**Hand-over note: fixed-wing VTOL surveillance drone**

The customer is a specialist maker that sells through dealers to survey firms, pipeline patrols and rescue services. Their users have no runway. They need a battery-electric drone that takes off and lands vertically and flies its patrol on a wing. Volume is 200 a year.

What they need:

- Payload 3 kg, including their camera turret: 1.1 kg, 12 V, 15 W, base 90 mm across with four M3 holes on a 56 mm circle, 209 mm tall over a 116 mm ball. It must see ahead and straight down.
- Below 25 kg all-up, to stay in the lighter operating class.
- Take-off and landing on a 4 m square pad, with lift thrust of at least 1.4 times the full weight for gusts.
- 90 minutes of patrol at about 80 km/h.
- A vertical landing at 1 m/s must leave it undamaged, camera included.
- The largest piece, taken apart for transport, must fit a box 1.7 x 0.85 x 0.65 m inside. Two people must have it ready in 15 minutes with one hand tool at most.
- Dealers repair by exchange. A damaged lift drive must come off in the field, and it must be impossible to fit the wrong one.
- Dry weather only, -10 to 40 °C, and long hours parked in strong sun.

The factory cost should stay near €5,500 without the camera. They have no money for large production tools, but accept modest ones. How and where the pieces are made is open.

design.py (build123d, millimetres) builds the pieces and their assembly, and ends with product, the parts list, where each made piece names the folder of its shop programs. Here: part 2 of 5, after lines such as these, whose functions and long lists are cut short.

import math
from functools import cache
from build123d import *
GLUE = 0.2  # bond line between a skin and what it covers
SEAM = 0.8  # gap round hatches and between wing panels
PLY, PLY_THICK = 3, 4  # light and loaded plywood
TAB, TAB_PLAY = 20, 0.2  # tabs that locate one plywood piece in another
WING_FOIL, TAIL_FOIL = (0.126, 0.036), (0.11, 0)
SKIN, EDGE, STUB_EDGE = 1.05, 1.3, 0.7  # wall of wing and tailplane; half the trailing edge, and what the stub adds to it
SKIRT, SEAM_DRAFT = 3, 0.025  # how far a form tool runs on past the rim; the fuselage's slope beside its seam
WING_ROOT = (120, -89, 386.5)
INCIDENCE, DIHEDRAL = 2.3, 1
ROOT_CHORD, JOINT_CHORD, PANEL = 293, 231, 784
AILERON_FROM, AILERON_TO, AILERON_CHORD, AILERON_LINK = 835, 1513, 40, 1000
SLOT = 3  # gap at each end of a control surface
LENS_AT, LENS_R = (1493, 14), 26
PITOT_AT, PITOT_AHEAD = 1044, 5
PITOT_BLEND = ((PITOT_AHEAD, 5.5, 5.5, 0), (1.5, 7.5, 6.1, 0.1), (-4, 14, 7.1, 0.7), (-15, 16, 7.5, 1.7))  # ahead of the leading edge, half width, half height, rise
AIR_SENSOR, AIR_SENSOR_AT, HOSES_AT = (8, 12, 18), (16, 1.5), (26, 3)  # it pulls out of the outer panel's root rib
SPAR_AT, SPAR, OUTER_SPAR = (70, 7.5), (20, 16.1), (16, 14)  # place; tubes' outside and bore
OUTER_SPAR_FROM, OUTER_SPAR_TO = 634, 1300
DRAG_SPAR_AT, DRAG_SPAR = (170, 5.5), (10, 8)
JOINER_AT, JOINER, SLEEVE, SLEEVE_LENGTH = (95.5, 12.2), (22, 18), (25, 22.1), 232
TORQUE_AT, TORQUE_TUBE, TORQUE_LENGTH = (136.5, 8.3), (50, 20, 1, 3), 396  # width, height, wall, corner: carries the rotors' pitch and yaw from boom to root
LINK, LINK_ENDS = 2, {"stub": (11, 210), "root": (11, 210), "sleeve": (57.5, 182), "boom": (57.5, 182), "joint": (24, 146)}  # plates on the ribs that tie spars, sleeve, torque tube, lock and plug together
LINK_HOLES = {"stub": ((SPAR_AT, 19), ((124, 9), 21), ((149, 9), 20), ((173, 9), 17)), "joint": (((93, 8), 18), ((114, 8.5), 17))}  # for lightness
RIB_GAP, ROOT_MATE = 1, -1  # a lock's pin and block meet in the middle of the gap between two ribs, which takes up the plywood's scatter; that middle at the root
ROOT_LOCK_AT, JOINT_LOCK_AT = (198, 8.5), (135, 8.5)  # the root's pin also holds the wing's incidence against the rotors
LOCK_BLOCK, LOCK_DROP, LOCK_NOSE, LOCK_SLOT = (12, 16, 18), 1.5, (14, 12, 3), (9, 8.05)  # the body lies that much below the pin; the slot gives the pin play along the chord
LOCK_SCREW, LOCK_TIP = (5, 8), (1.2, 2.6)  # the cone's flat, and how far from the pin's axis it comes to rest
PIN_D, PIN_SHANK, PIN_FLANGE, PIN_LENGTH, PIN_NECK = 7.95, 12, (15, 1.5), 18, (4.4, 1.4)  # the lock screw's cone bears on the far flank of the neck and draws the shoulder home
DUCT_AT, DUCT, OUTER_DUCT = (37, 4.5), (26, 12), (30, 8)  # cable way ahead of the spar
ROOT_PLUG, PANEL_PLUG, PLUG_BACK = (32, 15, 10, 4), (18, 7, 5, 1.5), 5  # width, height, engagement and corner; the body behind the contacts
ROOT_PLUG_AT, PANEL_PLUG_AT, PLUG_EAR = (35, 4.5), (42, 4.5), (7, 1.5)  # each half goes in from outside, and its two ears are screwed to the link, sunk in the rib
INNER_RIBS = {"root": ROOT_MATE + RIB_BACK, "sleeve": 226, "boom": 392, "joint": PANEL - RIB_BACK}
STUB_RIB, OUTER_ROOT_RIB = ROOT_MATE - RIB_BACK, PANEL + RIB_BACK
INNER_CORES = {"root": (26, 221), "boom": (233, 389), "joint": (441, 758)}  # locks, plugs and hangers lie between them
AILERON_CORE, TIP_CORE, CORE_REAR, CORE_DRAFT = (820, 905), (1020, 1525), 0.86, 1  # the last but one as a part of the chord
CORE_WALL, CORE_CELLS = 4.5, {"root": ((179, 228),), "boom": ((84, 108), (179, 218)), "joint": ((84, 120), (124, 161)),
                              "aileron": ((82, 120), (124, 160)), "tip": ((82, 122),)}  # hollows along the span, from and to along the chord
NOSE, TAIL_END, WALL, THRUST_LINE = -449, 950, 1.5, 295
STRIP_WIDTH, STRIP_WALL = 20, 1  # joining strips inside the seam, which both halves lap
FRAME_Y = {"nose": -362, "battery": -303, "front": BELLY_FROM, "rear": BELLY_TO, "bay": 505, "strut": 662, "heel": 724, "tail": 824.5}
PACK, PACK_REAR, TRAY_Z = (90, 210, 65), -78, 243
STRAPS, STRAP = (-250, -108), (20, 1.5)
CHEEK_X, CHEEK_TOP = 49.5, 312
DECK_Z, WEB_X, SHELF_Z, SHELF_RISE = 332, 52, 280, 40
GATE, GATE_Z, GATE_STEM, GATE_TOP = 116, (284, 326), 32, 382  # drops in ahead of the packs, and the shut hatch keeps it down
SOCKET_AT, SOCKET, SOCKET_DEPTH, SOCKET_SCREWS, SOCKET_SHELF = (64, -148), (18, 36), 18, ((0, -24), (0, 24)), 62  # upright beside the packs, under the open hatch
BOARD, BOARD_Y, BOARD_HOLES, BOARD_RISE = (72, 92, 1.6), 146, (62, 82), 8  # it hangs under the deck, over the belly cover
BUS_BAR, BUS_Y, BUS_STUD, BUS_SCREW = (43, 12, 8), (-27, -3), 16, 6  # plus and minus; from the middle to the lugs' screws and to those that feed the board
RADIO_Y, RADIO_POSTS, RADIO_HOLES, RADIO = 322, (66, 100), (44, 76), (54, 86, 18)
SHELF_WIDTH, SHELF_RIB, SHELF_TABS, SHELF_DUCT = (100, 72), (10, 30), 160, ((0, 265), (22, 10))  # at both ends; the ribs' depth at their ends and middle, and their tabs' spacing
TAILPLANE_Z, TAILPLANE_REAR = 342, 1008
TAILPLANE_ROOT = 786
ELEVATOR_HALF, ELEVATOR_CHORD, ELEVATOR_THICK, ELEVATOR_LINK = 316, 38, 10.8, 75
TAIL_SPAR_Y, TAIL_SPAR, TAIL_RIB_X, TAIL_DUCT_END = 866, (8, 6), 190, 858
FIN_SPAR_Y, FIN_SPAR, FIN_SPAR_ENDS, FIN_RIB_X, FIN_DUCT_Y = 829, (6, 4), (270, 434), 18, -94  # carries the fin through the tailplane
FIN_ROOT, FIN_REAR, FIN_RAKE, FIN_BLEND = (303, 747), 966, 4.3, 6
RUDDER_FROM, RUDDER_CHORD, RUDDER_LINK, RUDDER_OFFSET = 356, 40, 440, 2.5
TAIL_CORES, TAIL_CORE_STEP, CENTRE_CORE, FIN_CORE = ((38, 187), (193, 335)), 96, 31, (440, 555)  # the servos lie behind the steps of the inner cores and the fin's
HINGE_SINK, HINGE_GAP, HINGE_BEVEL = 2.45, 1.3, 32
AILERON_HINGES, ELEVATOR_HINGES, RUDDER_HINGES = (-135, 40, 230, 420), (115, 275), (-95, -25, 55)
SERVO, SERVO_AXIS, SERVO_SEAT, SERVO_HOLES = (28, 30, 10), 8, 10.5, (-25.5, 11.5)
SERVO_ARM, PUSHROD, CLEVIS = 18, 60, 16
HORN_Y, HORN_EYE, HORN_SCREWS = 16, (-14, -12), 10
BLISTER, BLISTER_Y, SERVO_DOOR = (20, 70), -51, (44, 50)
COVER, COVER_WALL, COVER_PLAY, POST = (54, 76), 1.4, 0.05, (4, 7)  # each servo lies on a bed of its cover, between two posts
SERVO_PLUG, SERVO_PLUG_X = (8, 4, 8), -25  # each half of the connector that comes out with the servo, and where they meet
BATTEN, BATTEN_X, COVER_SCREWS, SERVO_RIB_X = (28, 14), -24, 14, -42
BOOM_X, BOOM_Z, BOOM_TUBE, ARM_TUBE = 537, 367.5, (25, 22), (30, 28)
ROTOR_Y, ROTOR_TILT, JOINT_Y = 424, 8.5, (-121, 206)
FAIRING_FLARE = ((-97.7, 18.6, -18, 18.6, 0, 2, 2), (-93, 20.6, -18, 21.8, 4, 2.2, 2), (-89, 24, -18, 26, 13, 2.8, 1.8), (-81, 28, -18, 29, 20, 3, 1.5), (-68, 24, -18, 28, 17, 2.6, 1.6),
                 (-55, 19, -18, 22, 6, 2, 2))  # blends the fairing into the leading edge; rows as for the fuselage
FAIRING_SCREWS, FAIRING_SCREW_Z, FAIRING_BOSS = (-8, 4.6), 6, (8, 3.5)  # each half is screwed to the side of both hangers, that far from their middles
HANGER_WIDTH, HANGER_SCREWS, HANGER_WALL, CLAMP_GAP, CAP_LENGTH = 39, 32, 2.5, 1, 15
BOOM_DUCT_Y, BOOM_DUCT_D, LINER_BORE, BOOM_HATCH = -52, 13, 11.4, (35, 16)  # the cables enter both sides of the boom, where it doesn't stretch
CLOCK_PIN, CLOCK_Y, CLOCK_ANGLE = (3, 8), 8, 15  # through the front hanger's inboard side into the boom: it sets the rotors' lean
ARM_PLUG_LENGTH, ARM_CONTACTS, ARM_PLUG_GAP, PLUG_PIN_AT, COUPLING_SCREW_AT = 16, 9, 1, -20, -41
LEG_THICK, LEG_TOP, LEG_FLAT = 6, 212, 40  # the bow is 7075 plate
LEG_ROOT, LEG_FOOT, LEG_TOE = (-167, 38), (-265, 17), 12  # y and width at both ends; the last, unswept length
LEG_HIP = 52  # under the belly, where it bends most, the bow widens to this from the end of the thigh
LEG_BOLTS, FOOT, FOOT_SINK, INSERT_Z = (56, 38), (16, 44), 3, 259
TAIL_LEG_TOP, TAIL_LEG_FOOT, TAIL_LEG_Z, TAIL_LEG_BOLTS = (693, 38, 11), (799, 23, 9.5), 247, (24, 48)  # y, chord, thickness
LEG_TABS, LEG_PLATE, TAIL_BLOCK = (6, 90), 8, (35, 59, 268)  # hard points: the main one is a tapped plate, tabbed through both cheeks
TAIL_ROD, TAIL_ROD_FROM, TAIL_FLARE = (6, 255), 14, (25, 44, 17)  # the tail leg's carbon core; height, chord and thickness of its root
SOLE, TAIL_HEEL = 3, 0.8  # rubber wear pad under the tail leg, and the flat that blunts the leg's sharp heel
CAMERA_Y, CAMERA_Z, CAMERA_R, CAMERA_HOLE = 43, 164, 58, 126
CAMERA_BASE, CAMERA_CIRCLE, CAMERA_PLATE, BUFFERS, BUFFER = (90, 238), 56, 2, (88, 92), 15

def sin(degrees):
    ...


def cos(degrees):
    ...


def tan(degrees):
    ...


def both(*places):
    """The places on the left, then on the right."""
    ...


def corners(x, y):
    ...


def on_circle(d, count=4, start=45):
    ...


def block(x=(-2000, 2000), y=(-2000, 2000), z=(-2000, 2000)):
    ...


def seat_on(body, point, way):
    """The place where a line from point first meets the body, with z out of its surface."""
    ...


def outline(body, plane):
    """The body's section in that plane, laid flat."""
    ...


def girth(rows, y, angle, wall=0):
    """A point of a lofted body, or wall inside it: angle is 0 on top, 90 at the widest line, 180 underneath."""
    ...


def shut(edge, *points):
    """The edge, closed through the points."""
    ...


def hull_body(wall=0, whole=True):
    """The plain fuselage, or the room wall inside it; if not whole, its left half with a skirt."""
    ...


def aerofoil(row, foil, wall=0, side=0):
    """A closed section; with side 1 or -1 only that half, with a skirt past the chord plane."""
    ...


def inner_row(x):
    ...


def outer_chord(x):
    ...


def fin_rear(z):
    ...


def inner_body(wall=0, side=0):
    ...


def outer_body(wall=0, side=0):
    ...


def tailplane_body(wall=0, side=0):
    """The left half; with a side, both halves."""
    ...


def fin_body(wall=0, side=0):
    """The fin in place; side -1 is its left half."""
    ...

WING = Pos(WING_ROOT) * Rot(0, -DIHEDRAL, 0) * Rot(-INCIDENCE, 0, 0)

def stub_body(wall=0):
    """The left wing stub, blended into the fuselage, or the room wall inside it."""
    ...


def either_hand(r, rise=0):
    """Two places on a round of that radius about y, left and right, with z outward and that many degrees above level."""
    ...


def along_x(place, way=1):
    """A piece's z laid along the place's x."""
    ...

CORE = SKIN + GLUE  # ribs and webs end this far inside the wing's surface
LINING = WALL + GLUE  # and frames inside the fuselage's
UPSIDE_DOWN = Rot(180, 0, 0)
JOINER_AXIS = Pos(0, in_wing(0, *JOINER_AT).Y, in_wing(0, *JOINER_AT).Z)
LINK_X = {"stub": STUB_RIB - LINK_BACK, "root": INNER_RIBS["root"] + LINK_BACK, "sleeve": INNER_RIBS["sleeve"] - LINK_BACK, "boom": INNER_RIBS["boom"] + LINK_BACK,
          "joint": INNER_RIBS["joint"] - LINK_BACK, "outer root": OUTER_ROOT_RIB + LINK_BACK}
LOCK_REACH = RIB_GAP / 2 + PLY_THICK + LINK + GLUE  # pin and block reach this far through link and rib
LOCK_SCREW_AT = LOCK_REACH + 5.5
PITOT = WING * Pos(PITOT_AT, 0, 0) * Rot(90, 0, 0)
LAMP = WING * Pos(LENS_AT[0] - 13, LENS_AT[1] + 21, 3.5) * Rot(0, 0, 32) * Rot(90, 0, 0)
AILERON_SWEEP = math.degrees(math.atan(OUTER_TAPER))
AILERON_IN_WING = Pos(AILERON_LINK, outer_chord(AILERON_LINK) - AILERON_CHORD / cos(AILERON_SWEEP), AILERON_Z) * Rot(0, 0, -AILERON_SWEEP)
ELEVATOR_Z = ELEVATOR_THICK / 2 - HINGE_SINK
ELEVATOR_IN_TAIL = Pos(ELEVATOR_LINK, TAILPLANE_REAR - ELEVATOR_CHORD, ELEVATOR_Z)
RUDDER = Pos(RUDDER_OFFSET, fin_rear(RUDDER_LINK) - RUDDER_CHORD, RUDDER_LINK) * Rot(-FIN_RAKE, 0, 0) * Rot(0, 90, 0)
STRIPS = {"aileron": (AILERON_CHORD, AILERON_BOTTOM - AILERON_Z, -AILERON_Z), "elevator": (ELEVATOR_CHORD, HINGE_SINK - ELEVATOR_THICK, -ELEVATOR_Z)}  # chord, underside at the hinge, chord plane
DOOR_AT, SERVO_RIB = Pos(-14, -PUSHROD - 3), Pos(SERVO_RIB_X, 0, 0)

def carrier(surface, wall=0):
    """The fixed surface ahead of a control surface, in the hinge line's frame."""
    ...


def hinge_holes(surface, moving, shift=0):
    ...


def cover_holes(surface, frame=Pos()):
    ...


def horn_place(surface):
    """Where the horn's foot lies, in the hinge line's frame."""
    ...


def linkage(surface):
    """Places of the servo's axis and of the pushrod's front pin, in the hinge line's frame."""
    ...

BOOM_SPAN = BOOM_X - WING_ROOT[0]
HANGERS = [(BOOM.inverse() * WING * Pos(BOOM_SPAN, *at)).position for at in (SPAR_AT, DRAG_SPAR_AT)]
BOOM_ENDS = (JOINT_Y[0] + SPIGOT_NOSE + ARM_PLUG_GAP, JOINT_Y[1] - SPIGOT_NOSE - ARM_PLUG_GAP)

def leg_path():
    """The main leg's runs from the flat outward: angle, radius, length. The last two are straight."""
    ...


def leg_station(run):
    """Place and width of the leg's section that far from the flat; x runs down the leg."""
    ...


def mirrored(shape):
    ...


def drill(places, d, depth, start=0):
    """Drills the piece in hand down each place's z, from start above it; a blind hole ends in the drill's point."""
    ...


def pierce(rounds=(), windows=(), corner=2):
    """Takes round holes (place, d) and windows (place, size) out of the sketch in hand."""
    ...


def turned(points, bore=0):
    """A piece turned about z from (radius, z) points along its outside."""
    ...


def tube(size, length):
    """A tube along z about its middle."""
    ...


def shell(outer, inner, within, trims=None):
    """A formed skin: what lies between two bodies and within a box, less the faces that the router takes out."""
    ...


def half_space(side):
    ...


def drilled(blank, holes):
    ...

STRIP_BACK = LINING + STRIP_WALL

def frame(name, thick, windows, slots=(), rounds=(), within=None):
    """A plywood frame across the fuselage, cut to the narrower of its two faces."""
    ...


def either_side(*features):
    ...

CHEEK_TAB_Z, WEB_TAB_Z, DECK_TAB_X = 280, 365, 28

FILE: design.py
def make_tail_frame():
    return frame("tail", PLY, [], rounds=either_side(((15, THRUST_LINE), 16)))


def make_strut_frame():
    return frame("strut", PLY, [((0, 302), (56, 42))])


def make_heel_frame():
    return frame("heel", PLY, [((0, 299), (48, 36))])


def faces_of(first, second):
    """Where a piece between two frames begins and ends."""
    thick = lambda name: PLY_THICK if name in ("front", "rear") else PLY
    return FRAME_Y[first] + thick(first) / 2, FRAME_Y[second] - thick(second) / 2


GATE_Y = PACK_REAR - PACK[1] - TAB_PLAY - PLY_THICK / 2


def make_battery_tray():
    front, rear = FRAME_Y["battery"] - PLY / 2, faces_of("battery", "front")[1]
    with BuildPart() as tray:
        with BuildSketch():
            with Locations((0, (front + rear) / 2)):
                Rectangle(2 * CHEEK_X - PLY, rear - front)
            with Locations((0, rear)):
                Rectangle(2 * TAB, 2 * PLY_THICK - 0.4)
            pierce(windows=either_side(*(((PACK[0] / 2 + 5, y), (10, STRAP[0] + 2)) for y in STRAPS)), corner=0)
            pierce(windows=[((0, GATE_Y), (TAB + 2 * TAB_PLAY, PLY_THICK + 2 * TAB_PLAY))], corner=0)
            pierce(windows=[((0, y), (60, 26)) for y in (-215, -90)], corner=8)
        extrude(amount=PLY)
    return tray.part


def make_tray_cheek():
    front, rear = FRAME_Y["battery"] - PLY / 2, faces_of("battery", "front")[1]
    with BuildPart() as cheek:
        with BuildSketch(Plane.YZ):
            Polygon((front, TRAY_Z), (rear, TRAY_Z), (rear, CHEEK_TOP), (front, CHEEK_TOP), align=None)
            with Locations((rear, CHEEK_TAB_Z)):
                Rectangle(2 * PLY_THICK - 0.4, TAB)
            with Locations((LEG_ROOT[0], TRAY_Z)):  # foot for the leg plate
                Rectangle(LEG_TABS[1] + 26, 60)
            add(outline(hull_body(LINING), Plane.YZ.offset(CHEEK_X + PLY / 2)), mode=Mode.INTERSECT)
            pierce(windows=[((-92, 281), (40, 38))], corner=10)
            pierce(windows=[((LEG_ROOT[0], TRAY_Z - LEG_PLATE / 2), (LEG_TABS[1] + TAB_PLAY, LEG_PLATE + TAB_PLAY)), ((GATE_Y, GATE_Z[0] + 20), (PLY_THICK + 2 * TAB_PLAY, 40))], corner=0)
        extrude(amount=PLY / 2, both=True)
    return cheek.part


def make_pack_gate():  # the packs' forward stop
    with BuildPart() as gate:
        with BuildSketch(Plane.XZ):
            for width, (foot, top) in ((GATE, GATE_Z), (GATE_STEM, (TRAY_Z + PLY + TAB_PLAY, GATE_TOP)), (TAB, (TRAY_Z - PLY, GATE_Z[0]))):
                with Locations((0, (foot + top) / 2)):
                    Rectangle(width, top - foot)
            fillet(vertices().group_by(Axis.Y)[-1], 10)
            chamfer(vertices().group_by(Axis.Y)[0], 2)
            pierce([((0, GATE_TOP - GATE_STEM / 2), 18)])  # for a finger
        extrude(amount=PLY_THICK / 2, both=True)
    return gate.part


def make_socket_shelf():
    x, y = SOCKET_AT
    with BuildPart() as shelf:
        with BuildSketch():
            add(outline(hull_body(LINING), Plane.XY.offset(CHEEK_TOP)))
            with Locations((CHEEK_X - PLY / 2 + 50, y)):
                Rectangle(100, SOCKET_SHELF, mode=Mode.INTERSECT)
            pierce([((x + i, y + j), 3.4) for i, j in SOCKET_SCREWS], [(SOCKET_AT, [size + TAB_PLAY for size in SOCKET])])
        extrude(amount=PLY_THICK / 2, both=True)
    return shelf.part


def make_deck():
    front, rear = faces_of("front", "rear")
    with BuildPart() as deck:
        with BuildSketch():
            add(outline(hull_body(LINING), Plane.XY.offset(DECK_Z)))
            with Locations((0, (front + rear) / 2)):
                Rectangle(300, rear - front, mode=Mode.INTERSECT)
            with Locations(*[(way * DECK_TAB_X, (front + rear) / 2) for way in (1, -1)]):
                Rectangle(TAB, rear - front + 2 * PLY_THICK - 0.4)
            pierce([((x, CAMERA_Y + y), 4.5) for x, y in corners(*BUFFERS)] + [((x, BOARD_Y + y), 3.4) for x, y in corners(*BOARD_HOLES)])
            pierce(windows=[((0, CAMERA_Y), (52, 60)), ((0, BOARD_Y), (44, 64)), ((0, -24), (76, 30)), *either_side(((77, 10), (28, 96)), ((73, 126), (24, 96)))], corner=10)
        extrude(amount=PLY)
    return deck.part


def make_wing_web():  # carries the fuselage from the joiner
    (front, rear), (_, y, z), foot = faces_of("front", "rear"), JOINER_AXIS.position, DECK_Z + PLY
    top = z + SLEEVE[0] / 2 + PLY_THICK
    with BuildPart() as web:
        with BuildSketch(Plane.YZ):
            Polygon((front, foot), (rear, foot), (rear, 386), (y + 20, top), (y - 20, top), (front, 402), align=None)
            with Locations(((front + rear) / 2, WEB_TAB_Z)):
                Rectangle(rear - front + 2 * PLY_THICK - 0.4, TAB)
            pierce([((y, z), SLEEVE[0] + GLUE)], [((-27, 360), (34, 36)), ((108, 359), (150, 34))], 8)
        extrude(amount=PLY_THICK / 2, both=True)
    return web.part


SHELF_ENDS = faces_of("rear", "bay")
SHELF_TAPER = math.degrees(math.atan2((SHELF_WIDTH[0] - SHELF_WIDTH[1]) / 2, SHELF_ENDS[1] - SHELF_ENDS[0]))
SHELF_EDGE = Pos(sum(SHELF_WIDTH) / 4 - PLY / 2, sum(SHELF_ENDS) / 2, SHELF_Z) * Rot(0, 0, SHELF_TAPER)  # the left rib's place


def make_avionics_shelf():
    (front, rear), (wide, narrow) = SHELF_ENDS, (width / 2 for width in SHELF_WIDTH)
    with BuildPart() as shelf:
        with BuildSketch():
            Polygon((-wide, front), (wide, front), (narrow, rear), (-narrow, rear), align=None)
            with Locations((0, (front + rear) / 2)):
                Rectangle(2 * TAB, rear - front + 2 * PLY - 0.4)
            with Locations(*map(flat, both(*(SHELF_EDGE * Pos(PLY / 2, way * SHELF_TABS / 2, 0) for way in (1, -1))))):
                Rectangle(2 * PLY + TAB_PLAY, TAB + TAB_PLAY, mode=Mode.SUBTRACT)
            pierce([((x, RADIO_Y + y), 3.4) for x, y in corners(*RADIO_POSTS)] + [((0, 380), 14)], [SHELF_DUCT], 4)
        extrude(amount=PLY)
    return shelf.part


def make_shelf_rib():  # one under each edge of the shelf, from frame to frame
    half, (end, middle) = (SHELF_ENDS[1] - SHELF_ENDS[0]) / 2, SHELF_RIB
    with BuildPart() as rib_:
        with BuildSketch(Plane.YZ):
            with BuildLine():
                belly = ThreePointArc((-half, -end), (0, -middle), (half, -end))
                Polyline(belly @ 1, (half, 0), (-half, 0), belly @ 0)
            make_face()
            with GridLocations(SHELF_TABS, 0, 2, 1):
                Rectangle(TAB, 2 * PLY - 0.4)
            with Locations((0, -middle / 2)), GridLocations(40, 0, 5, 1):
                Circle(middle / 5, mode=Mode.SUBTRACT)
        extrude(amount=PLY / 2, both=True)
    return rib_.part


def make_radio_shelf():
    with BuildPart() as shelf:
        with BuildSketch():
            RectangleRounded(RADIO_POSTS[0] + 12, RADIO_POSTS[1] + 12, 6)
            pierce([(at, 3.4) for at in corners(*RADIO_POSTS) + corners(*RADIO_HOLES)], [((0, 0), (30, 60))], 8)
        extrude(amount=PLY)
    return shelf.part


def make_pack_pad():  # end stop that sets the balance
    with BuildPart() as pad:
        with BuildSketch(Plane.XZ):
            RectangleRounded(PACK[0] - 2, 2 * PACK[2] - 10, 5)
            pierce(windows=[((0, 0), (50, 84))], corner=8)
        extrude(amount=faces_of("battery", "front")[1] - PACK_REAR)
    return pad.part


def make_distribution_board():
    with BuildPart() as board:
        with BuildSketch():
            RectangleRounded(*BOARD[:2], 3)
            pierce([(at, 3.2) for at in corners(*BOARD_HOLES)])
            pierce([((way * BUS_SCREW, y), 3.2) for y in BUS_Y for way in (1, -1)])
        extrude(amount=BOARD[2])
    return board.part


def bar_taps():
    """Place and size of a bus bar's threads."""
    return [(Pos(way * x, 0, BUS_BAR[2]), d) for x, d in ((BUS_STUD, 6), (BUS_SCREW, 3)) for way in (1, -1)]


def make_bus_bar():  # carries the motors' current from lug to lug
    with BuildPart() as bar:
        Box(*BUS_BAR, align=(Align.CENTER, Align.CENTER, Align.MIN))
        for place, d in bar_taps():
            with Locations(place):
                Hole(d / 2)
    return bar.part


def make_camera_plate():
    with BuildPart() as plate:
        with BuildSketch():
            RectangleRounded(BUFFERS[0] + 16, BUFFERS[1] + 16, 8)
            pierce([((0, 0), 36), *((at, 4.5) for at in corners(*BUFFERS)), *((at, 3.4) for at in on_circle(CAMERA_CIRCLE, start=0))])
            with PolarLocations(BUFFERS[1] / 2 + 16, 4):  # scallops between the dampers
                SlotOverall(70, 52, rotation=90, mode=Mode.SUBTRACT)
        extrude(amount=CAMERA_PLATE)
    return plate.part


# ---------------------------------------------------------------- legs

def make_leg_bow():
    def section(run):
        place, width = leg_station(run)
        return place * Wire.make_rect(width, LEG_THICK, Plane.YZ)

    runs, start = [], 0
    for angle, _, length in leg_path():
        steps = 6 if angle else 1
        runs.append(Solid.make_loft([section(start + length * k / steps) for k in range(steps + 1)]))
        start += length
    with BuildPart() as bow:
        with Locations((0, LEG_ROOT[0], LEG_TOP - LEG_THICK / 2)):
            Box(2 * LEG_FLAT, LEG_HIP, LEG_THICK)
        add(runs + [run.mirror(Plane.YZ) for run in runs])
        drill([Pos(x, LEG_ROOT[0] + y, LEG_TOP) for x, y in corners(*LEG_BOLTS)], 4.5, 2 * LEG_THICK)
    return bow.part


def foot_body():
    with BuildPart() as foot:
        with BuildSketch():
            Ellipse(FOOT[0] / 2, FOOT[1] / 2)
            split(bisect_by=Plane.YZ)
        revolve(axis=Axis.Y)
    return foot.part


def foot_pocket():
    with BuildPart() as pocket:
        with Locations((0, 0, -FOOT_SINK)):
            Box(LEG_THICK + 0.2, LEG_FOOT[1] + 0.2, FOOT[0], align=(Align.CENTER, Align.CENTER, Align.MIN))
    return pocket.part


def make_foot():
    with BuildPart() as foot:
        add(foot_body())
        add(foot_pocket(), mode=Mode.SUBTRACT)
    return foot.part


def make_leg_saddle():
    with BuildPart() as saddle:
        with BuildSketch(Plane.XY.offset(LEG_TOP)):
            with Locations((0, LEG_ROOT[0])):
                RectangleRounded(2 * LEG_FLAT - 4, LEG_HIP, 6)
            pierce([((x, LEG_ROOT[0] + y), 4.6) for x, y in corners(*LEG_BOLTS)])
        extrude(amount=20)
        add(hull_body(-0.1), mode=Mode.SUBTRACT)
    return saddle.part


def hard_point(plan, y, top, bolts, d, window):
    """A block on the inside of the belly, with four holes."""
    with BuildPart() as point:
        with BuildSketch(Plane.XY.offset(top)):
            with Locations((0, y)):
                add(plan)
            pierce([((i, y + j), d) for i, j in corners(*bolts)], [((0, y), window)], 3)
        extrude(amount=-40)
        add(hull_body(LINING), mode=Mode.INTERSECT)
    return point.part


def make_leg_block():  # fills the room between belly and leg plate, and is only squeezed
    with BuildSketch() as plan:
        RectangleRounded(2 * LEG_FLAT - 4, LEG_HIP, 6)
    groove = seat_on(hull_body(STRIP_BACK + GLUE), (STRIP_WIDTH / 2, LEG_ROOT[0] - LEG_HIP / 2, 0), (0, 0, 1)).position.Z
    with BuildPart() as spacer:
        add(hard_point(plan.sketch, LEG_ROOT[0], TRAY_Z - LEG_PLATE - GLUE / 2, LEG_BOLTS, 4.6, (LEG_BOLTS[0] - 14, LEG_BOLTS[1])))
        add(block(x=(-STRIP_WIDTH / 2 - 0.5, STRIP_WIDTH / 2 + 0.5), z=(0, groove)), mode=Mode.SUBTRACT)
    return spacer.part


def leg_plate_blank():
    width = 2 * CHEEK_X + PLY
    with BuildPart() as plate:
        with BuildSketch():
            Rectangle(width, LEG_HIP)
            with GridLocations(width - LEG_TABS[0], 0, 2, 1):
                Rectangle(*LEG_TABS)
            fillet([corner for corner in vertices() if abs(corner.Y) < LEG_HIP / 2 + 1 and abs(corner.X) < width / 2 - 1], 8)
            pierce(windows=[((0, 0), (LEG_BOLTS[0] - 14, LEG_BOLTS[1] - 2))], corner=8)
        extrude(amount=LEG_PLATE)
    return plate.part


def make_leg_plate():
    return drilled(leg_plate_blank(), [(Pos(x, y, LEG_PLATE), 4, LEG_PLATE + 1) for x, y in corners(*LEG_BOLTS)])


def make_tail_block():
    with BuildSketch() as plan:
        RectangleRounded(TAIL_BLOCK[0], TAIL_BLOCK[1] - GLUE, 2)
    return hard_point(plan.sketch, TAIL_LEG_TOP[0], TAIL_BLOCK[2], TAIL_LEG_BOLTS, 4, (TAIL_LEG_BOLTS[0] - 10.4, TAIL_LEG_BOLTS[1] - 4))


TAIL_RAKE = math.degrees(math.atan2(TAIL_LEG_FOOT[0] - TAIL_LEG_TOP[0], TAIL_LEG_Z - SOLE))
TAIL_ROD_END = Pos(0, TAIL_LEG_FOOT[0], SOLE) * Rot(TAIL_RAKE, 0, 0) * Pos(0, 0, TAIL_ROD_FROM)
TAIL_LEG = Pos(0, TAIL_LEG_FOOT[0], SOLE) * Rot(0, -90, 0)  # the leg's own frame: x upward, z across its flat side


@cache
def tail_leg_body():
    with BuildPart() as leg:
        for z, (y, chord, thick) in ((SOLE, TAIL_LEG_FOOT), (TAIL_LEG_Z, TAIL_LEG_TOP)):
            with BuildSketch(Plane.XY.offset(z)):
                with Locations((0, y)):
                    SlotOverall(chord, thick, rotation=90)
        loft()
        for drop, (chord, thick) in ((TAIL_FLARE[0], (TAIL_LEG_TOP[1] - 3, TAIL_LEG_TOP[2] - 1)), (0, TAIL_FLARE[1:])):
            with BuildSketch(Plane.XY.offset(TAIL_LEG_Z - drop)):
                with Locations((0, TAIL_LEG_TOP[0] + drop * tan(TAIL_RAKE))):
                    SlotOverall(chord, thick, rotation=90)
        loft()
        with BuildSketch(Plane.XY.offset(TAIL_LEG_Z)):  # top plate
            with Locations((0, TAIL_LEG_TOP[0])):
                RectangleRounded(TAIL_LEG_BOLTS[0] + 9, TAIL_LEG_BOLTS[1] + 10, 4.5)
            pierce([((x, TAIL_LEG_TOP[0] + y), 3.5) for x, y in corners(*TAIL_LEG_BOLTS)])
        extrude(amount=20)
        add(hull_body(-0.1), mode=Mode.SUBTRACT)
        add(block(y=(TAIL_LEG_FOOT[0] + TAIL_LEG_FOOT[1] / 2 - TAIL_HEEL, 2000)), mode=Mode.SUBTRACT)
        with BuildSketch(Plane(TAIL_ROD_END)):  # eight-sided, so that the groove's roof prints without support
            RegularPolygon(TAIL_ROD[0] / 2 + GLUE, 8, major_radius=False, rotation=22.5)
        extrude(amount=TAIL_ROD[1] + 20, mode=Mode.SUBTRACT)
    return leg.part


def tail_leg_half(side):
    """The halves are printed on their flat faces, and bonded round the rod in its open groove."""
    with BuildPart() as half:
        with Locations(TAIL_LEG.inverse()):
            add(tail_leg_body())
        add(block(z=half_space(side)), mode=Mode.INTERSECT)
    return half.part


def make_tail_leg_left():
    return tail_leg_half(-1)


def make_tail_leg_right():
    return tail_leg_half(1)


def make_tail_sole():
    with BuildPart() as sole:
        with BuildSketch():
            SlotOverall(*TAIL_LEG_FOOT[1:], rotation=90)
        extrude(amount=SOLE)
    return sole.part

# ---------------------------------------------------------------- wing and tail

def inner_trims():
    with BuildSketch() as trims:
        for at, spar in ((SPAR_AT, SPAR), (DRAG_SPAR_AT, DRAG_SPAR)):
            with Locations((BOOM_SPAN, at[0])):
                RectangleRounded(HANGER_WIDTH + 2, spar[0] + 2 * HANGER_WALL + 4, 2)
        with Locations((BOOM_SPAN, BOOM_DUCT_Y - WING_ROOT[1])):
            RectangleRounded(*BOOM_HATCH, 5)
        with Locations((ROOT_MATE + LOCK_SCREW_AT, ROOT_LOCK_AT[0]), (PANEL - LOCK_SCREW_AT, JOINT_LOCK_AT[0])):
            Circle(4)
    return trims.sketch


def inner_skin(side):
    return shell(inner_body(0, side), inner_body(SKIN, side), block(x=(0, PANEL - SEAM / 2), z=half_space(side)), inner_trims() if side < 0 else None)


def make_inner_top_left():
    return inner_skin(1)


def make_inner_top_right():
    return mirrored(inner_skin(1))


def make_inner_bottom_left():
    return inner_skin(-1)


def make_inner_bottom_right():
    return mirrored(inner_skin(-1))


def flat(place):
    """A hinge line's frame, as it lies in the chord plane."""
    return Location((place.position.X, place.position.Y), place.orientation.Z)


def outer_trims(side):
    hinge = lambda x: outer_chord(x) - (AILERON_CHORD - GLUE) / cos(AILERON_SWEEP)
    first, last = AILERON_FROM - SLOT / 2, AILERON_TO + SLOT / 2
    with BuildSketch() as trims:
        Polygon((first, hinge(first)), (last, hinge(last)), (last, outer_chord(last) + 8), (first, outer_chord(first) + 8), align=None)
        with Locations(LENS_AT):
            Circle(LENS_R)
        if side < 0:
            with Locations(flat(AILERON_IN_WING) * DOOR_AT):
                RectangleRounded(*SERVO_DOOR, 4)
    return trims.sketch


PITOT_HOLE = (WING.inverse() * PITOT, 8, 6)


@cache
def outer_skin(side):
    return shell(outer_body(0, side), outer_body(SKIN, side), block(x=(PANEL + SEAM / 2, 2000), z=half_space(side)), outer_trims(side))


def make_outer_top_left():
    return drilled(outer_skin(1), [PITOT_HOLE])


def make_outer_top_right():
    return mirrored(outer_skin(1))


def make_outer_bottom_left():
    return drilled(outer_skin(-1), [PITOT_HOLE, *cover_holes("aileron", AILERON_IN_WING)])


def make_outer_bottom_right():
    return mirrored(drilled(outer_skin(-1), cover_holes("aileron", AILERON_IN_WING)))


def make_tip_lens_left():
    with BuildPart() as lens:
        with Locations(LENS_AT):
            Cylinder(LENS_R - 0.1, 40)
        add(outer_body(), mode=Mode.INTERSECT)
        with Locations(WING.inverse() * LAMP):
            Cylinder(4.1, 34, mode=Mode.SUBTRACT)
    return lens.part


def make_tip_lens_right():
    return mirrored(make_tip_lens_left())


def rib(section, thick, rear, rounds, windows=(), corner=1.5, shaped=(), front=-1000):
    """A flat piece across x: the section from front to rear, less round holes, windows and holes of other shapes."""
    with BuildPart() as part:
        with BuildSketch(Plane.YZ):
            add(section)
            with Locations(((front + rear) / 2, 0)):
                Rectangle(rear - front, 100, mode=Mode.INTERSECT)
            pierce(rounds, windows, corner)
            for hole in shaped:
                add(hole, mode=Mode.SUBTRACT)
        extrude(amount=thick / 2, both=True)
    return part.part


def fit(at, size):
    return at, size[0] + GLUE


def opening(at, width, height, corner, play=GLUE):
    with BuildSketch() as hole:
        with Locations(at):
            RectangleRounded(width + play, height + play, corner + play / 2)
    return hole.sketch


def plug_screws(size):
    """From a plug's middle to the screws in its ears."""
    return [way * (size[0] + PLUG_EAR[0]) / 2 for way in (1, -1)]


def plug_window(at, size, ears=True):
    """In a rib it has room for the ears; in a link only for the body."""
    with BuildSketch() as window:
        add(opening(at, size[0], size[1], size[3], 2 * GLUE))
        if ears:
            with Locations(at):
                SlotOverall(size[0] + 2 * PLUG_EAR[0] + 2 * GLUE, PLUG_EAR[0] + 2 * GLUE)
    return window.sketch


def torque_hole():
    return opening(TORQUE_AT, *TORQUE_TUBE[:2], TORQUE_TUBE[3])


def sleeve_hole(x):
    return fit((JOINER_AT[0] + x * tan(DIHEDRAL) * sin(INCIDENCE), JOINER_AT[1] - x * tan(DIHEDRAL)), SLEEVE)


def root_lock_at(x):
    """The root lock lies level, so that its holes fall along the wing."""
    return ROOT_LOCK_AT[0], ROOT_LOCK_AT[1] - (x - ROOT_MATE) * tan(DIHEDRAL)


def pin_hole(at):
    return at, PIN_SHANK + GLUE


def inner_rib(name, rounds=(), windows=(), shaped=()):
    x = INNER_RIBS[name]
    section = outline(inner_body(CORE), Plane.YZ.offset(x + PLY_THICK / 2))
    return rib(section, PLY_THICK, 0.92 * inner_row(x)[2], [fit(SPAR_AT, SPAR), fit(DRAG_SPAR_AT, DRAG_SPAR), *rounds], windows, shaped=shaped)


def make_stub_rib():
    section = outline(WING.inverse() * stub_body(LINING), Plane.YZ.offset(STUB_RIB + PLY_THICK / 2))
    return rib(section, PLY_THICK, 0.88 * ROOT_CHORD, [sleeve_hole(STUB_RIB), pin_hole(root_lock_at(STUB_RIB))], shaped=[plug_window(ROOT_PLUG_AT, ROOT_PLUG)])


def make_root_rib():
    x = INNER_RIBS["root"]
    return inner_rib("root", [sleeve_hole(x)], shaped=[plug_window(ROOT_PLUG_AT, ROOT_PLUG), torque_hole(), opening(root_lock_at(x), *LOCK_NOSE)])


def make_sleeve_rib():
    return inner_rib("sleeve", [sleeve_hole(INNER_RIBS["sleeve"])], [(DUCT_AT, DUCT)], [torque_hole()])


LINK_PLUGS = {"stub": (ROOT_PLUG_AT, ROOT_PLUG), "root": (ROOT_PLUG_AT, ROOT_PLUG), "joint": (PANEL_PLUG_AT, PANEL_PLUG), "outer root": (PANEL_PLUG_AT, PANEL_PLUG)}


def link_blank(name):
    x, spars = LINK_X[name], [fit(SPAR_AT, SPAR), fit(DRAG_SPAR_AT, DRAG_SPAR)]
    rounds, shaped = {"stub": ([sleeve_hole(x), pin_hole(root_lock_at(x))], []),
                      "root": ([*spars, sleeve_hole(x)], [torque_hole(), opening(root_lock_at(x), *LOCK_NOSE)]),
                      "sleeve": ([*spars, sleeve_hole(x)], [torque_hole()]),
                      "boom": (spars, [torque_hole()]),
                      "joint": (spars[:1], [opening(JOINT_LOCK_AT, *LOCK_NOSE)]),
                      "outer root": ([fit(SPAR_AT, OUTER_SPAR), pin_hole(JOINT_LOCK_AT)], [])}[name]
    kind, body = ("joint", outer_body) if name == "outer root" else (name, inner_body)
    section = outline(body(CORE + 0.2), Plane.YZ.offset(max(x, 0) + LINK / 2))
    window = [plug_window(*LINK_PLUGS[name], ears=False)] if name in LINK_PLUGS else []
    return rib(section, LINK, LINK_ENDS[kind][1], [*rounds, *LINK_HOLES.get(kind, ())], shaped=shaped + window, front=LINK_ENDS[kind][0])


def link_taps(name):
    at, size = LINK_PLUGS[name]
    return [along_x(Pos(LINK / 2, at[0] + y, at[1])) for y in plug_screws(size)]


def tapped_link(name):
    return drilled(link_blank(name), [(place, 2, LINK + 1) for place in link_taps(name)])


def make_stub_link():
    return tapped_link("stub")


def make_root_link():
    return tapped_link("root")


def make_sleeve_link():
    return link_blank("sleeve")


def make_boom_link():
    return link_blank("boom")


def make_joint_link():
    return tapped_link("joint")


def make_outer_root_link():
    return tapped_link("outer root")


def make_boom_rib():
    return inner_rib("boom", windows=[(DUCT_AT, DUCT)], shaped=[torque_hole()])


def make_joint_rib():
    return inner_rib("joint", shaped=[plug_window(PANEL_PLUG_AT, PANEL_PLUG), opening(JOINT_LOCK_AT, *LOCK_NOSE)])


AHEAD_OF_WEB = (AILERON_CHORD + HINGE_GAP + PLY) / cos(AILERON_SWEEP) + 0.05


def make_outer_root_rib():
    x, sensor = OUTER_ROOT_RIB + PLY_THICK / 2, (AIR_SENSOR_AT, (AIR_SENSOR[1] + GLUE, AIR_SENSOR[0] + GLUE))
    return rib(outline(outer_body(CORE), Plane.YZ.offset(x)), PLY_THICK, outer_chord(x) - 18, [fit(SPAR_AT, OUTER_SPAR), pin_hole(JOINT_LOCK_AT)], [sensor],
               shaped=[plug_window(PANEL_PLUG_AT, PANEL_PLUG)])


SERVO_LEAD = SERVO_AXIS + SERVO_PLUG[1] / 2  # from the axis to the connector on the case


def servo_rib(surface, rounds):
    """The rib beside a servo, square to the hinge line."""
    _, y, z = linkage(surface)[0].position
    return rib(outline(carrier(surface, CORE), Plane.YZ.offset(SERVO_RIB_X + PLY / 2)), PLY, -HINGE_GAP - PLY, [*rounds, ((y + SERVO_LEAD, z), 9)])


def on_aileron_rib(at):
    """Where a line along the span passes the aileron servo's rib."""
    p = (AILERON_IN_WING.inverse() * Pos(AILERON_LINK, *at)).position
    return p.Y + (SERVO_RIB.position.X - p.X) * tan(AILERON_SWEEP), p.Z


def make_aileron_rib():
    return servo_rib("aileron", [(on_aileron_rib(SPAR_AT), OUTER_SPAR[0] + 0.4), (on_aileron_rib((46, DUCT_AT[1])), 9), (on_aileron_rib(HOSES_AT), 9)])


def make_elevator_rib():
    return servo_rib("elevator", [fit((TAIL_SPAR_Y - ELEVATOR_IN_TAIL.position.Y, -ELEVATOR_Z), TAIL_SPAR)])


def make_rudder_rib():
    ahead = (FIN_SPAR_Y - (RUDDER * Pos(FIN_RIB_X, 0, 0)).position.Y) / cos(FIN_RAKE)
    section = outline(carrier("rudder", LINING), Plane.YZ.offset(FIN_RIB_X - PLY / 2))
    return rib(section, PLY, -HINGE_GAP - PLY, [((ahead, -RUDDER_OFFSET), FIN_SPAR[0] + 0.35), ((FIN_DUCT_Y, -RUDDER_OFFSET), 9)])


def make_batten():
    with BuildPart() as batten:
        with BuildSketch():
            RectangleRounded(*BATTEN, 2)
            pierce([((way * COVER_SCREWS / 2, 0), 3.6) for way in (1, -1)])
        extrude(amount=-PLY_THICK)
    return batten.part


def make_tailplane_rib():
    section = outline(tailplane_body(CORE), Plane.YZ.offset(TAIL_RIB_X + PLY / 2))
    return rib(section, PLY, TAILPLANE_REAR - ELEVATOR_CHORD - HINGE_GAP - PLY, [fit((TAIL_SPAR_Y, 0), TAIL_SPAR)], [((915, 0), (50, 6))])


def bore(at, size, first, last):
    """A round or oblong hole along x."""
    with BuildPart() as hole:
        with BuildSketch(Plane.YZ.offset(first)):
            with Locations(at):
                SlotOverall(*size) if size[0] > size[1] else Circle(size[0] / 2)
        extrude(amount=last - first)
    return hole.part


def spar_bore(at, spar, first, last):
    return bore(at, (spar[0] + GLUE, spar[0] + GLUE), first, last)


def sleeve_bore(first, last):
    """The sleeve falls along the wing, so its hole is oblong at the root, and narrows outward."""
    ((_, low), d), y = sleeve_hole(last), sleeve_hole((first + last) / 2)[0][0]
    with BuildPart() as hole:
        for x in (first, last):
            high = sleeve_hole(x)[0][1] + 0.05
            with BuildSketch(Plane.YZ.offset(x)):
                with Locations((y, (low + high) / 2)):
                    SlotCenterToCenter(high - low, d, rotation=90)
        loft()
    return hole.part


def cells(name, row, first, last):
    body = Solid.make_loft([aerofoil(row(x), WING_FOIL, CORE) for x in (first, last)], ruled=True)
    return [(Pos(0, 0, CORE_WALL) * (body & block(y=band))) & (Pos(0, 0, -CORE_WALL) * body) for band in CORE_CELLS[name]]


def core_plan(outline_, hinges=(), rounds=()):
    """A core from above, with a notch for each hinge's shank and cross pin."""
    with BuildSketch() as plan:
        Polygon(*outline_, align=None)
        for place in hinges:
            with Locations(flat(place)):
                RectangleRounded(18, 26, 3, mode=Mode.SUBTRACT)
        pierce(rounds)
    return plan.sketch


def core_layout(name):
    """The body that a core fills, its plan, and its bores, which run on past its inner end."""
    run = 30
    if name in INNER_CORES:
        first, last = INNER_CORES[name]
        plan = core_plan([(first, -5), (last, -5), *((x, CORE_REAR * inner_row(x)[2]) for x in (last, first))])
        ends = first - run, last + 1
        drag, channel = spar_bore(DRAG_SPAR_AT, DRAG_SPAR, *ends), lambda at, width: block(ends, (at[0] - width / 2, at[0] + width / 2), (-30, at[1]))  # where a bore nears the lower skin
        bores = [spar_bore(SPAR_AT, SPAR, *ends), drag + channel(DRAG_SPAR_AT, 8) if name == "joint" else drag, bore(DUCT_AT, DUCT, *ends), *cells(name, inner_row, *ends)]
        if name != "joint":
            bores.append(extrude(Plane.YZ.offset(ends[0]) * torque_hole(), amount=ends[1] - ends[0]) + channel((TORQUE_AT[0] + 10 + GLUE / 2, TORQUE_AT[1]), TORQUE_TUBE[0] - 20))
        return inner_body(CORE), plan, bores + ([sleeve_bore(*ends) + channel(sleeve_hole(last)[0], 16)] if name == "root" else [])
    if name in ("aileron", "tip"):
        first, last = AILERON_CORE if name == "aileron" else TIP_CORE
        pitot, lamp = (PITOT_AT + 12, SPAR_AT[0] - 15), (LENS_AT[0] - LENS_R - 12, LENS_AT[1] + LENS_R + 32)
        front = [(first, -5), (last, -5)] if name == "aileron" else [(first, pitot[1]), pitot, (pitot[0], -5), (lamp[0], -5), lamp, (last, lamp[1])]
        plan = core_plan([*front, *((x, outer_chord(x) - AHEAD_OF_WEB - 0.1) for x in (last, first))], [AILERON_IN_WING * Pos(x, 0, 0) for x in AILERON_HINGES])
        ends, half = (first - run, min(last, OUTER_SPAR_TO) + 1), OUTER_SPAR[0] / 2 - GLUE
        spar = spar_bore(SPAR_AT, OUTER_SPAR, *ends)
        if name == "tip":  # the wing is thin here, and the spar lies in a channel under the upper skin
            spar += block(ends, (SPAR_AT[0] - half, SPAR_AT[0] + half), (SPAR_AT[1], 30))
        return outer_body(CORE), plan, [spar, bore(DUCT_AT, OUTER_DUCT, ends[0], min(last, lamp[0]) + 1), *cells(name, lambda x: (x, 0, outer_chord(x), 0), *ends)]
    if name == "fin":
        (first, last), post = FIN_CORE, lambda z: fin_rear(z) - RUDDER_CHORD - HINGE_GAP - PLY - GLUE
        step, nose = RUDDER_LINK - SERVO_RIB_X, FIN_SPAR_Y - 1
        plan = core_plan([(first, FIN_ROOT[1]), (last, FIN_ROOT[1]), (last, post(last)), (step + 18, post(step + 18)), (step + 18, nose + 24), (step, nose), (first, nose)],
                         [Pos(RUDDER_LINK - x, post(RUDDER_LINK - x) + HINGE_GAP + PLY, 0) for x in RUDDER_HINGES])
        return Rot(0, 90, 0) * fin_body(LINING), plan, []
    if name == "tail centre":  # seats the fin's spar
        ends, back = (-CENTRE_CORE, CENTRE_CORE), FIN_SPAR_Y + FIN_SPAR[0] + 1
        plan = core_plan([*((x, TAILPLANE_ROOT) for x in ends), *((x, back) for x in ends[::-1])], rounds=[((0, FIN_SPAR_Y), FIN_SPAR[0] + GLUE / 2)])
        return tailplane_body(CORE).fuse(tailplane_body(CORE).mirror(Plane.YZ)), plan, []
    first, last = TAIL_CORES[name == "tail tip"]
    web, spar = ELEVATOR_IN_TAIL.position.Y - HINGE_GAP - PLY - 0.1, TAIL_SPAR_Y - TAIL_SPAR[0]
    rear = [(first, web)] if name == "tail tip" else [(TAIL_CORE_STEP, web), (TAIL_CORE_STEP, spar), (first, spar)]
    plan = core_plan([(first, TAILPLANE_ROOT), (last, TAILPLANE_ROOT), (last, web), *rear], [Pos(x, ELEVATOR_IN_TAIL.position.Y, 0) for x in ELEVATOR_HINGES])
    return tailplane_body(CORE), plan, [spar_bore((TAIL_SPAR_Y, 0), TAIL_SPAR, first - run, last + 1)] * (name == "tail")


def core_blank(name):
    body, plan, _ = core_layout(name)
    with BuildPart() as blank:
        extrude(plan, amount=32, both=True, taper=CORE_DRAFT)
        add(body, mode=Mode.INTERSECT)
    return blank.part


def core(name):
    with BuildPart() as part:
        add(core_blank(name))
        for hole in core_layout(name)[2]:
            add(hole, mode=Mode.SUBTRACT)
    return part.part


def make_root_core_left():
    return core("root")


def make_root_core_right():
    return mirrored(core("root"))


def make_boom_core_left():
    return core("boom")


def make_boom_core_right():
    return mirrored(core("boom"))


def make_joint_core_left():
    return core("joint")


def make_joint_core_right():
    return mirrored(core("joint"))


def make_aileron_core_left():
    return core("aileron")


def make_aileron_core_right():
    return mirrored(core("aileron"))


def make_tip_core_left():
    return core("tip")


def make_tip_core_right():
    return mirrored(core("tip"))


def make_tail_core():
    return core("tail")


def make_tail_tip_core():
    return core("tail tip")


def make_tail_centre_core():
    return core("tail centre")


def make_fin_core():
    return core("fin")


def hinge_web(body, first, last):
    """The plywood that closes a surface ahead of its hinge line."""
    with BuildPart() as web:
        with BuildSketch(Plane.XZ.offset(HINGE_GAP)):
            add(outline(body, Plane.XZ.offset(HINGE_GAP)))
            with Locations(((first + last) / 2, 0)):
                Rectangle(last - first, 60, mode=Mode.INTERSECT)
        extrude(amount=PLY)
    return web.part


def aileron_web_blank():
    return hinge_web(AILERON_IN_WING.inverse() * outer_body(CORE - 0.03), AILERON_FROM - AILERON_LINK - 10, AILERON_TO - AILERON_LINK)


def make_aileron_web_left():
    return drilled(aileron_web_blank(), hinge_holes("aileron", False))


def make_aileron_web_right():
    return mirrored(make_aileron_web_left())


def elevator_web_blank():
    half = hinge_web(Pos(0, -ELEVATOR_IN_TAIL.position.Y, -ELEVATOR_Z) * tailplane_body(CORE), -1, ELEVATOR_HALF)
    with BuildPart() as web:
        add(half)
        mirror(about=Plane.YZ)
    return web.part


def make_elevator_web():
    return drilled(elevator_web_blank(), hinge_holes("elevator", False, ELEVATOR_LINK))


def fin_post_blank():
    return hinge_web(RUDDER.inverse() * fin_body(LINING), -120, RUDDER_LINK - RUDDER_FROM)


def make_fin_post():
    return drilled(fin_post_blank(), hinge_holes("rudder", False))


def tailplane_trims(side):
    with BuildSketch() as trims:
        with Locations((0, ELEVATOR_IN_TAIL.position.Y + GLUE + 23)):
            Rectangle(2 * ELEVATOR_HALF + SLOT, 46)
        if side < 0:
            with Locations(flat(ELEVATOR_IN_TAIL) * DOOR_AT):
                RectangleRounded(*SERVO_DOOR, 4)
        width = FIN_SPAR[0] + 0.2  # the fin's spar stands in the front of the cables' slot
        with Locations((0, (FIN_SPAR_Y - width / 2 + TAIL_DUCT_END) / 2)):
            SlotOverall(TAIL_DUCT_END - FIN_SPAR_Y + width / 2, width, rotation=90)
    return trims.sketch


def tailplane_skin(side):
    return shell(tailplane_body(0, side), tailplane_body(SKIN, side), block(z=half_space(side)), tailplane_trims(side))


def make_tailplane_top():
    return tailplane_skin(1)


def make_tailplane_bottom():
    return drilled(tailplane_skin(-1), cover_holes("elevator", ELEVATOR_IN_TAIL))


NOSE_OF_SURFACE = (HINGE_GAP, -0.5)  # where the bevel under the hinge begins


def strip_section(surface):
    """A bevelled strip, in the hinge line's frame."""
    chord, under, middle = STRIPS[surface]
    rise = (middle - EDGE - under) / chord
    y = (HINGE_GAP + (NOSE_OF_SURFACE[1] - under) * tan(HINGE_BEVEL)) / (1 + rise * tan(HINGE_BEVEL))
    return [(HINGE_GAP + 0.2, HINGE_SINK - 0.3), NOSE_OF_SURFACE, (y, under + rise * y), (chord, middle - EDGE), (chord, middle + EDGE)]


def strip_ends(surface):
    """Both ends on the hinge line, and their mitre."""
    if surface == "elevator":
        return -ELEVATOR_HALF + SLOT / 2 - ELEVATOR_LINK, ELEVATOR_HALF - SLOT / 2 - ELEVATOR_LINK, 0
    return (AILERON_FROM + SLOT / 2 - AILERON_LINK) / cos(AILERON_SWEEP), (AILERON_TO - SLOT / 2 - AILERON_LINK) / cos(AILERON_SWEEP), -AILERON_SWEEP


def horn_holes(surface):
    return [(horn_place(surface) * Pos(way * HORN_SCREWS / 2, 0, 0) * UPSIDE_DOWN, 1.6, 5.2) for way in (1, -1)]


def strip(surface):
    first, last, mitre = strip_ends(surface)
    with BuildPart() as part:
        with BuildSketch(Plane.YZ.offset(first - 10)):
            Polygon(*strip_section(surface), align=None)
        extrude(amount=last - first + 20)
        with BuildSketch():
            Polygon((first, 0), (last, 0), (last + 50 * tan(mitre), 50), (first + 50 * tan(mitre), 50), align=None)
        extrude(amount=20, both=True, mode=Mode.INTERSECT)
    return drilled(part.part, horn_holes(surface) + hinge_holes(surface, True))


def make_aileron_left():
    return strip("aileron")


def make_aileron_right():
    return mirrored(strip("aileron"))


def make_elevator():
    return strip("elevator")


def make_rudder():
    with BuildPart() as rudder:
        with BuildSketch(Plane.YZ.offset(-160)):
            Polygon((HINGE_GAP + 0.3, 4), NOSE_OF_SURFACE, (HINGE_GAP + 12 * tan(HINGE_BEVEL), NOSE_OF_SURFACE[1] - 12), (60, -12), (60, 4), align=None)
        extrude(amount=260)
        add(RUDDER.inverse() * fin_body(), mode=Mode.INTERSECT)
        add(RUDDER.inverse() * block(z=(RUDDER_FROM, 700)), mode=Mode.INTERSECT)
    return drilled(rudder.part, horn_holes("rudder") + hinge_holes("rudder", True))


def servo_cover(surface):
    """A screwed door that carries the servo, with a blister over its arm that is open toward the horn."""
    _, axis, top = linkage(surface)[0].position
    with BuildPart() as cover:
        with BuildSketch(Plane.XY.offset(top)):
            with Locations(DOOR_AT):
                RectangleRounded(*COVER, 7)
        extrude(amount=-20)
        add(carrier(surface, -COVER_PLAY - COVER_WALL), mode=Mode.INTERSECT)
        for inset, mode in ((0, Mode.ADD), (COVER_WALL, Mode.SUBTRACT)):
            with BuildPart(mode=mode) as blister:
                with BuildSketch(Plane.XY.offset(top + inset)):
                    with Locations((0, BLISTER_Y)):
                        SlotOverall(BLISTER[1] - 2 * inset, BLISTER[0] - 2 * inset, rotation=90)
                extrude(amount=-SERVO_ARM - 6.5)
                fillet(blister.edges().group_by(Axis.Z)[0], 8.5 - inset)
        with Locations((0, BLISTER_Y + BLISTER[1] / 2, top - 25)):
            Box(8, 40, 40, mode=Mode.SUBTRACT)
        add(carrier(surface, -COVER_PLAY), mode=Mode.SUBTRACT)
        with BuildPart():
            with Locations(*[(-SERVO_SEAT - POST[0] / 2, axis + SERVO_AXIS - SERVO[1] / 2 + way * (SERVO[1] + POST[1] + 0.6) / 2, top - 11) for way in (1, -1)]):
                Box(*POST, 30)
            with Locations((-SERVO_SEAT, axis + SERVO_AXIS - SERVO[1] / 2, top - SERVO[2] / 2 - COVER_PLAY)):  # the bed
                Box(SERVO[0] + SERVO_TOP - SERVO_SEAT, SERVO[1] + 2 * POST[1] + 0.6, 20, align=(Align.MAX, Align.CENTER, Align.MAX))
            add(carrier(surface, -COVER_WALL / 2), mode=Mode.INTERSECT)
        drill([along_x(Pos(-SERVO_SEAT, axis + y, top)) for y in SERVO_HOLES], 2.2, POST[0] + 1)
    return drilled(cover.part, cover_holes(surface))


def make_aileron_cover_left():
    return servo_cover("aileron")


def make_aileron_cover_right():
    return mirrored(make_aileron_cover_left())


def make_elevator_cover():
    return servo_cover("elevator")


def make_rudder_cover():
    return servo_cover("rudder")


def make_sleeve_stop():
    with BuildPart() as stop:
        Cylinder(JOINER[0] / 2 - 0.05, PLY_THICK)
    return stop.part


PIN_FLANK = LOCK_SCREW_AT + LOCK_TIP[0] / 2 - LOCK_TIP[1] + PIN_NECK[0] / 2  # the foot of the flank that the screw's cone lies on


def pin_profile():
    r, neck, (flange, thick) = PIN_D / 2, PIN_NECK[0] / 2, PIN_FLANGE
    near, deep = PIN_FLANK - PIN_NECK[1], r - neck
    return [(flange / 2, -LOCK_REACH - thick), (flange / 2, -LOCK_REACH), (PIN_SHANK / 2, -LOCK_REACH), (PIN_SHANK / 2, 0), (r, 0),
            (r, near - deep), (neck, near), (neck, PIN_FLANK), (r, PIN_FLANK + deep), (r, PIN_LENGTH - 2), (r - 1, PIN_LENGTH)]


def make_wing_pin():  # round, so that it needs no clocking; its shoulder seats on the block's nose
    return turned(pin_profile())


LOCK_TAP = Pos(LOCK_SCREW_AT, 0, -LOCK_DROP - LOCK_BLOCK[2] / 2) * UPSIDE_DOWN


def lock_sections():
    """Body, nose and slot, across the pin."""
    with BuildSketch(Plane.YZ) as slot:
        SlotOverall(*LOCK_SLOT)
    return Plane.YZ * opening((0, -LOCK_DROP), *LOCK_BLOCK[1:], 2, 0), Plane.YZ * opening((0, 0), *LOCK_NOSE, 0), slot.sketch


def make_lock_block():
    body, nose, slot = lock_sections()
    with BuildPart() as lock:
        extrude(Pos(LOCK_REACH, 0, 0) * body, amount=LOCK_BLOCK[0])
        extrude(nose, amount=LOCK_REACH)
        extrude(slot, amount=LOCK_REACH + LOCK_BLOCK[0], mode=Mode.SUBTRACT)
        chamfer(lock.faces().sort_by(Axis.X)[0].inner_wires()[0].edges(), 0.5)
        drill([LOCK_TAP], LOCK_SCREW[0], LOCK_DROP + LOCK_BLOCK[2] / 2)
    return lock.part


PITOT_SOCKET = [(3.7, -9), (3.95, -8.5), (3.95, PITOT_AHEAD), (5.5, PITOT_AHEAD), (5.5, PITOT_AHEAD + 3), (3.5, PITOT_AHEAD + 7)]
PITOT_BORE = 5.1


def make_pitot_socket():
    return turned(PITOT_SOCKET, PITOT_BORE)


def make_pitot_fairing():
    with BuildPart() as fairing:
        for ahead, half_width, half_height, rise in PITOT_BLEND:
            with BuildSketch(Plane.XY.offset(ahead)):
                with Locations((0, rise)):
                    Ellipse(half_width, half_height)
        loft()
        add(PITOT.inverse() * WING * outer_body(-GLUE / 2), mode=Mode.SUBTRACT)
        Hole(PITOT_HOLE[1] / 2 + GLUE / 2)
    return fairing.part


# ---------------------------------------------------------------- booms and arms

def hanger_section(k):
    half, top = HANGER_WIDTH / 2, HANGERS[k].Z + (SPAR, DRAG_SPAR)[k][0] / 2 + HANGER_WALL
    with BuildSketch() as section:
        Polygon((-half, CLAMP_GAP / 2), (half, CLAMP_GAP / 2), (half, 12), (9, 20), (9, top), (-9, top), (-9, 20), (-half, 12), align=None)
        fillet(vertices().group_by(Axis.Y)[2], 6)
        Circle(BOOM_TUBE[0] / 2, mode=Mode.SUBTRACT)
    return section.sketch


def hanger_length(k):
    return (SPAR, DRAG_SPAR)[k][0] + 2 * HANGER_WALL


def hanger_screws():
    return [Pos(way * HANGER_SCREWS / 2, 0, CLAMP_GAP / 2) * UPSIDE_DOWN for way in (1, -1)]


def fairing_taps(k):
    return [along_x(Pos(way * HANGER_WIDTH / 2, FAIRING_SCREWS[k], FAIRING_SCREW_Z), way) for way in (1, -1)]


def hanger(k):
    with BuildPart() as part:
        extrude(Plane.XZ * hanger_section(k), amount=hanger_length(k) / 2, both=True)
        with Locations(along_x(Pos(0, 0, HANGERS[k].Z))):
            Cylinder((SPAR, DRAG_SPAR)[k][0] / 2 + 0.05, HANGER_WIDTH + 2, mode=Mode.SUBTRACT)
        drill(hanger_screws(), 3, 7.5)
        drill(hanger_screws(), 2.5, 9.5)
        drill(fairing_taps(k), 2.5, 5.5)
        drill(fairing_taps(k), 2.05, 6.5)
    return part.part


def clock_holes(r, rise, depth):
    """For the pin that clocks the boom, on both sides, so that left and right are the same piece."""
    return [(Pos(0, CLOCK_Y, 0) * place, CLOCK_PIN[0] + 0.1, depth) for place in either_hand(r, rise)]


HANGER_CLOCK = clock_holes(HANGER_WIDTH / 2 + 2, CLOCK_ANGLE + ROTOR_TILT + DIHEDRAL, 11)


def make_front_hanger():
    return drilled(hanger(0), HANGER_CLOCK)


def make_rear_hanger():
    return hanger(1)


CAP_EARS = 10


def cap_section():
    with BuildSketch() as section:
        Circle(BOOM_TUBE[0] / 2 + HANGER_WALL)
        Rectangle(HANGER_WIDTH, 2 * CAP_EARS)
        fillet([corner for corner in vertices() if abs(corner.X) < BOOM_TUBE[0] / 2], 2)
        Circle(BOOM_TUBE[0] / 2, mode=Mode.SUBTRACT)
        split(bisect_by=Plane.XZ.offset(CLAMP_GAP / 2))
    return section.sketch


def make_boom_cap():
    with BuildPart() as cap:
        extrude(Plane.XZ * cap_section(), amount=CAP_LENGTH / 2, both=True)
        drill([Pos(way * HANGER_SCREWS / 2, 0, 0) for way in (1, -1)], 3.2, 2 * CAP_EARS)
    return cap.part


def boom_holes():
    """The cables' ways in, the couplings' screws and the clocking pin: all at the sides."""
    sides, stations = either_hand(BOOM_TUBE[0] / 2), (JOINT_Y[0] - COUPLING_SCREW_AT, JOINT_Y[1] + COUPLING_SCREW_AT)
    return [*((Pos(0, BOOM_DUCT_Y, 0) * side, BOOM_DUCT_D, 5) for side in sides), *((Pos(0, y, 0) * side, 3.1, 3) for y in stations for side in sides),
            *((Pos(0, HANGERS[0].Y, 0) * place, d, depth) for place, d, depth in clock_holes(BOOM_TUBE[0] / 2, CLOCK_ANGLE, 3))]

def make_boom_tube():
    with BuildPart() as boom:
        with Locations(Pos(0, sum(BOOM_ENDS) / 2, 0) * Rot(90, 0, 0)):
            add(tube(BOOM_TUBE, BOOM_ENDS[1] - BOOM_ENDS[0]))
    return drilled(boom.part, boom_holes())


def make_duct_liner():  # keeps the cables off the hole's edge
    top = BOOM_TUBE[0] / 2
    with BuildPart() as liner:
        add(turned([(BOOM_DUCT_D / 2 - 0.05, 0), (BOOM_DUCT_D / 2 - 0.05, top), (BOOM_DUCT_D / 2 + 1.2, top), (BOOM_DUCT_D / 2 + 1.2, top + 1.5)], LINER_BORE))
        chamfer(liner.edges().group_by(Axis.Z)[-1].sort_by(SortBy.RADIUS)[0], 1)
        with Locations(Rot(90, 0, 0)):
            Cylinder(BOOM_TUBE[1] / 2 - 0.6, 2 * BOOM_DUCT_D, mode=Mode.SUBTRACT)
    return liner.part


def fairing_flare():
    sections = []
    for y, *_ in FAIRING_FLARE:
        points = [girth(FAIRING_FLARE, y, angle) for angle in range(0, 181, 15)]
        sections.append(shut(Edge.make_spline(points, parameters=list(range(13))), points[-1] - (SKIRT, 0, 0), points[0] - (SKIRT, 0, 0)))
    return Solid.make_loft(sections)


def fairing_seats():
    """Where the screws' heads bear, on the left half."""
    return [Pos(0, at.Y, 0) * fairing_taps(k)[0] * Pos(0, 0, FAIRING_BOSS[1]) for k, at in enumerate(HANGERS)]
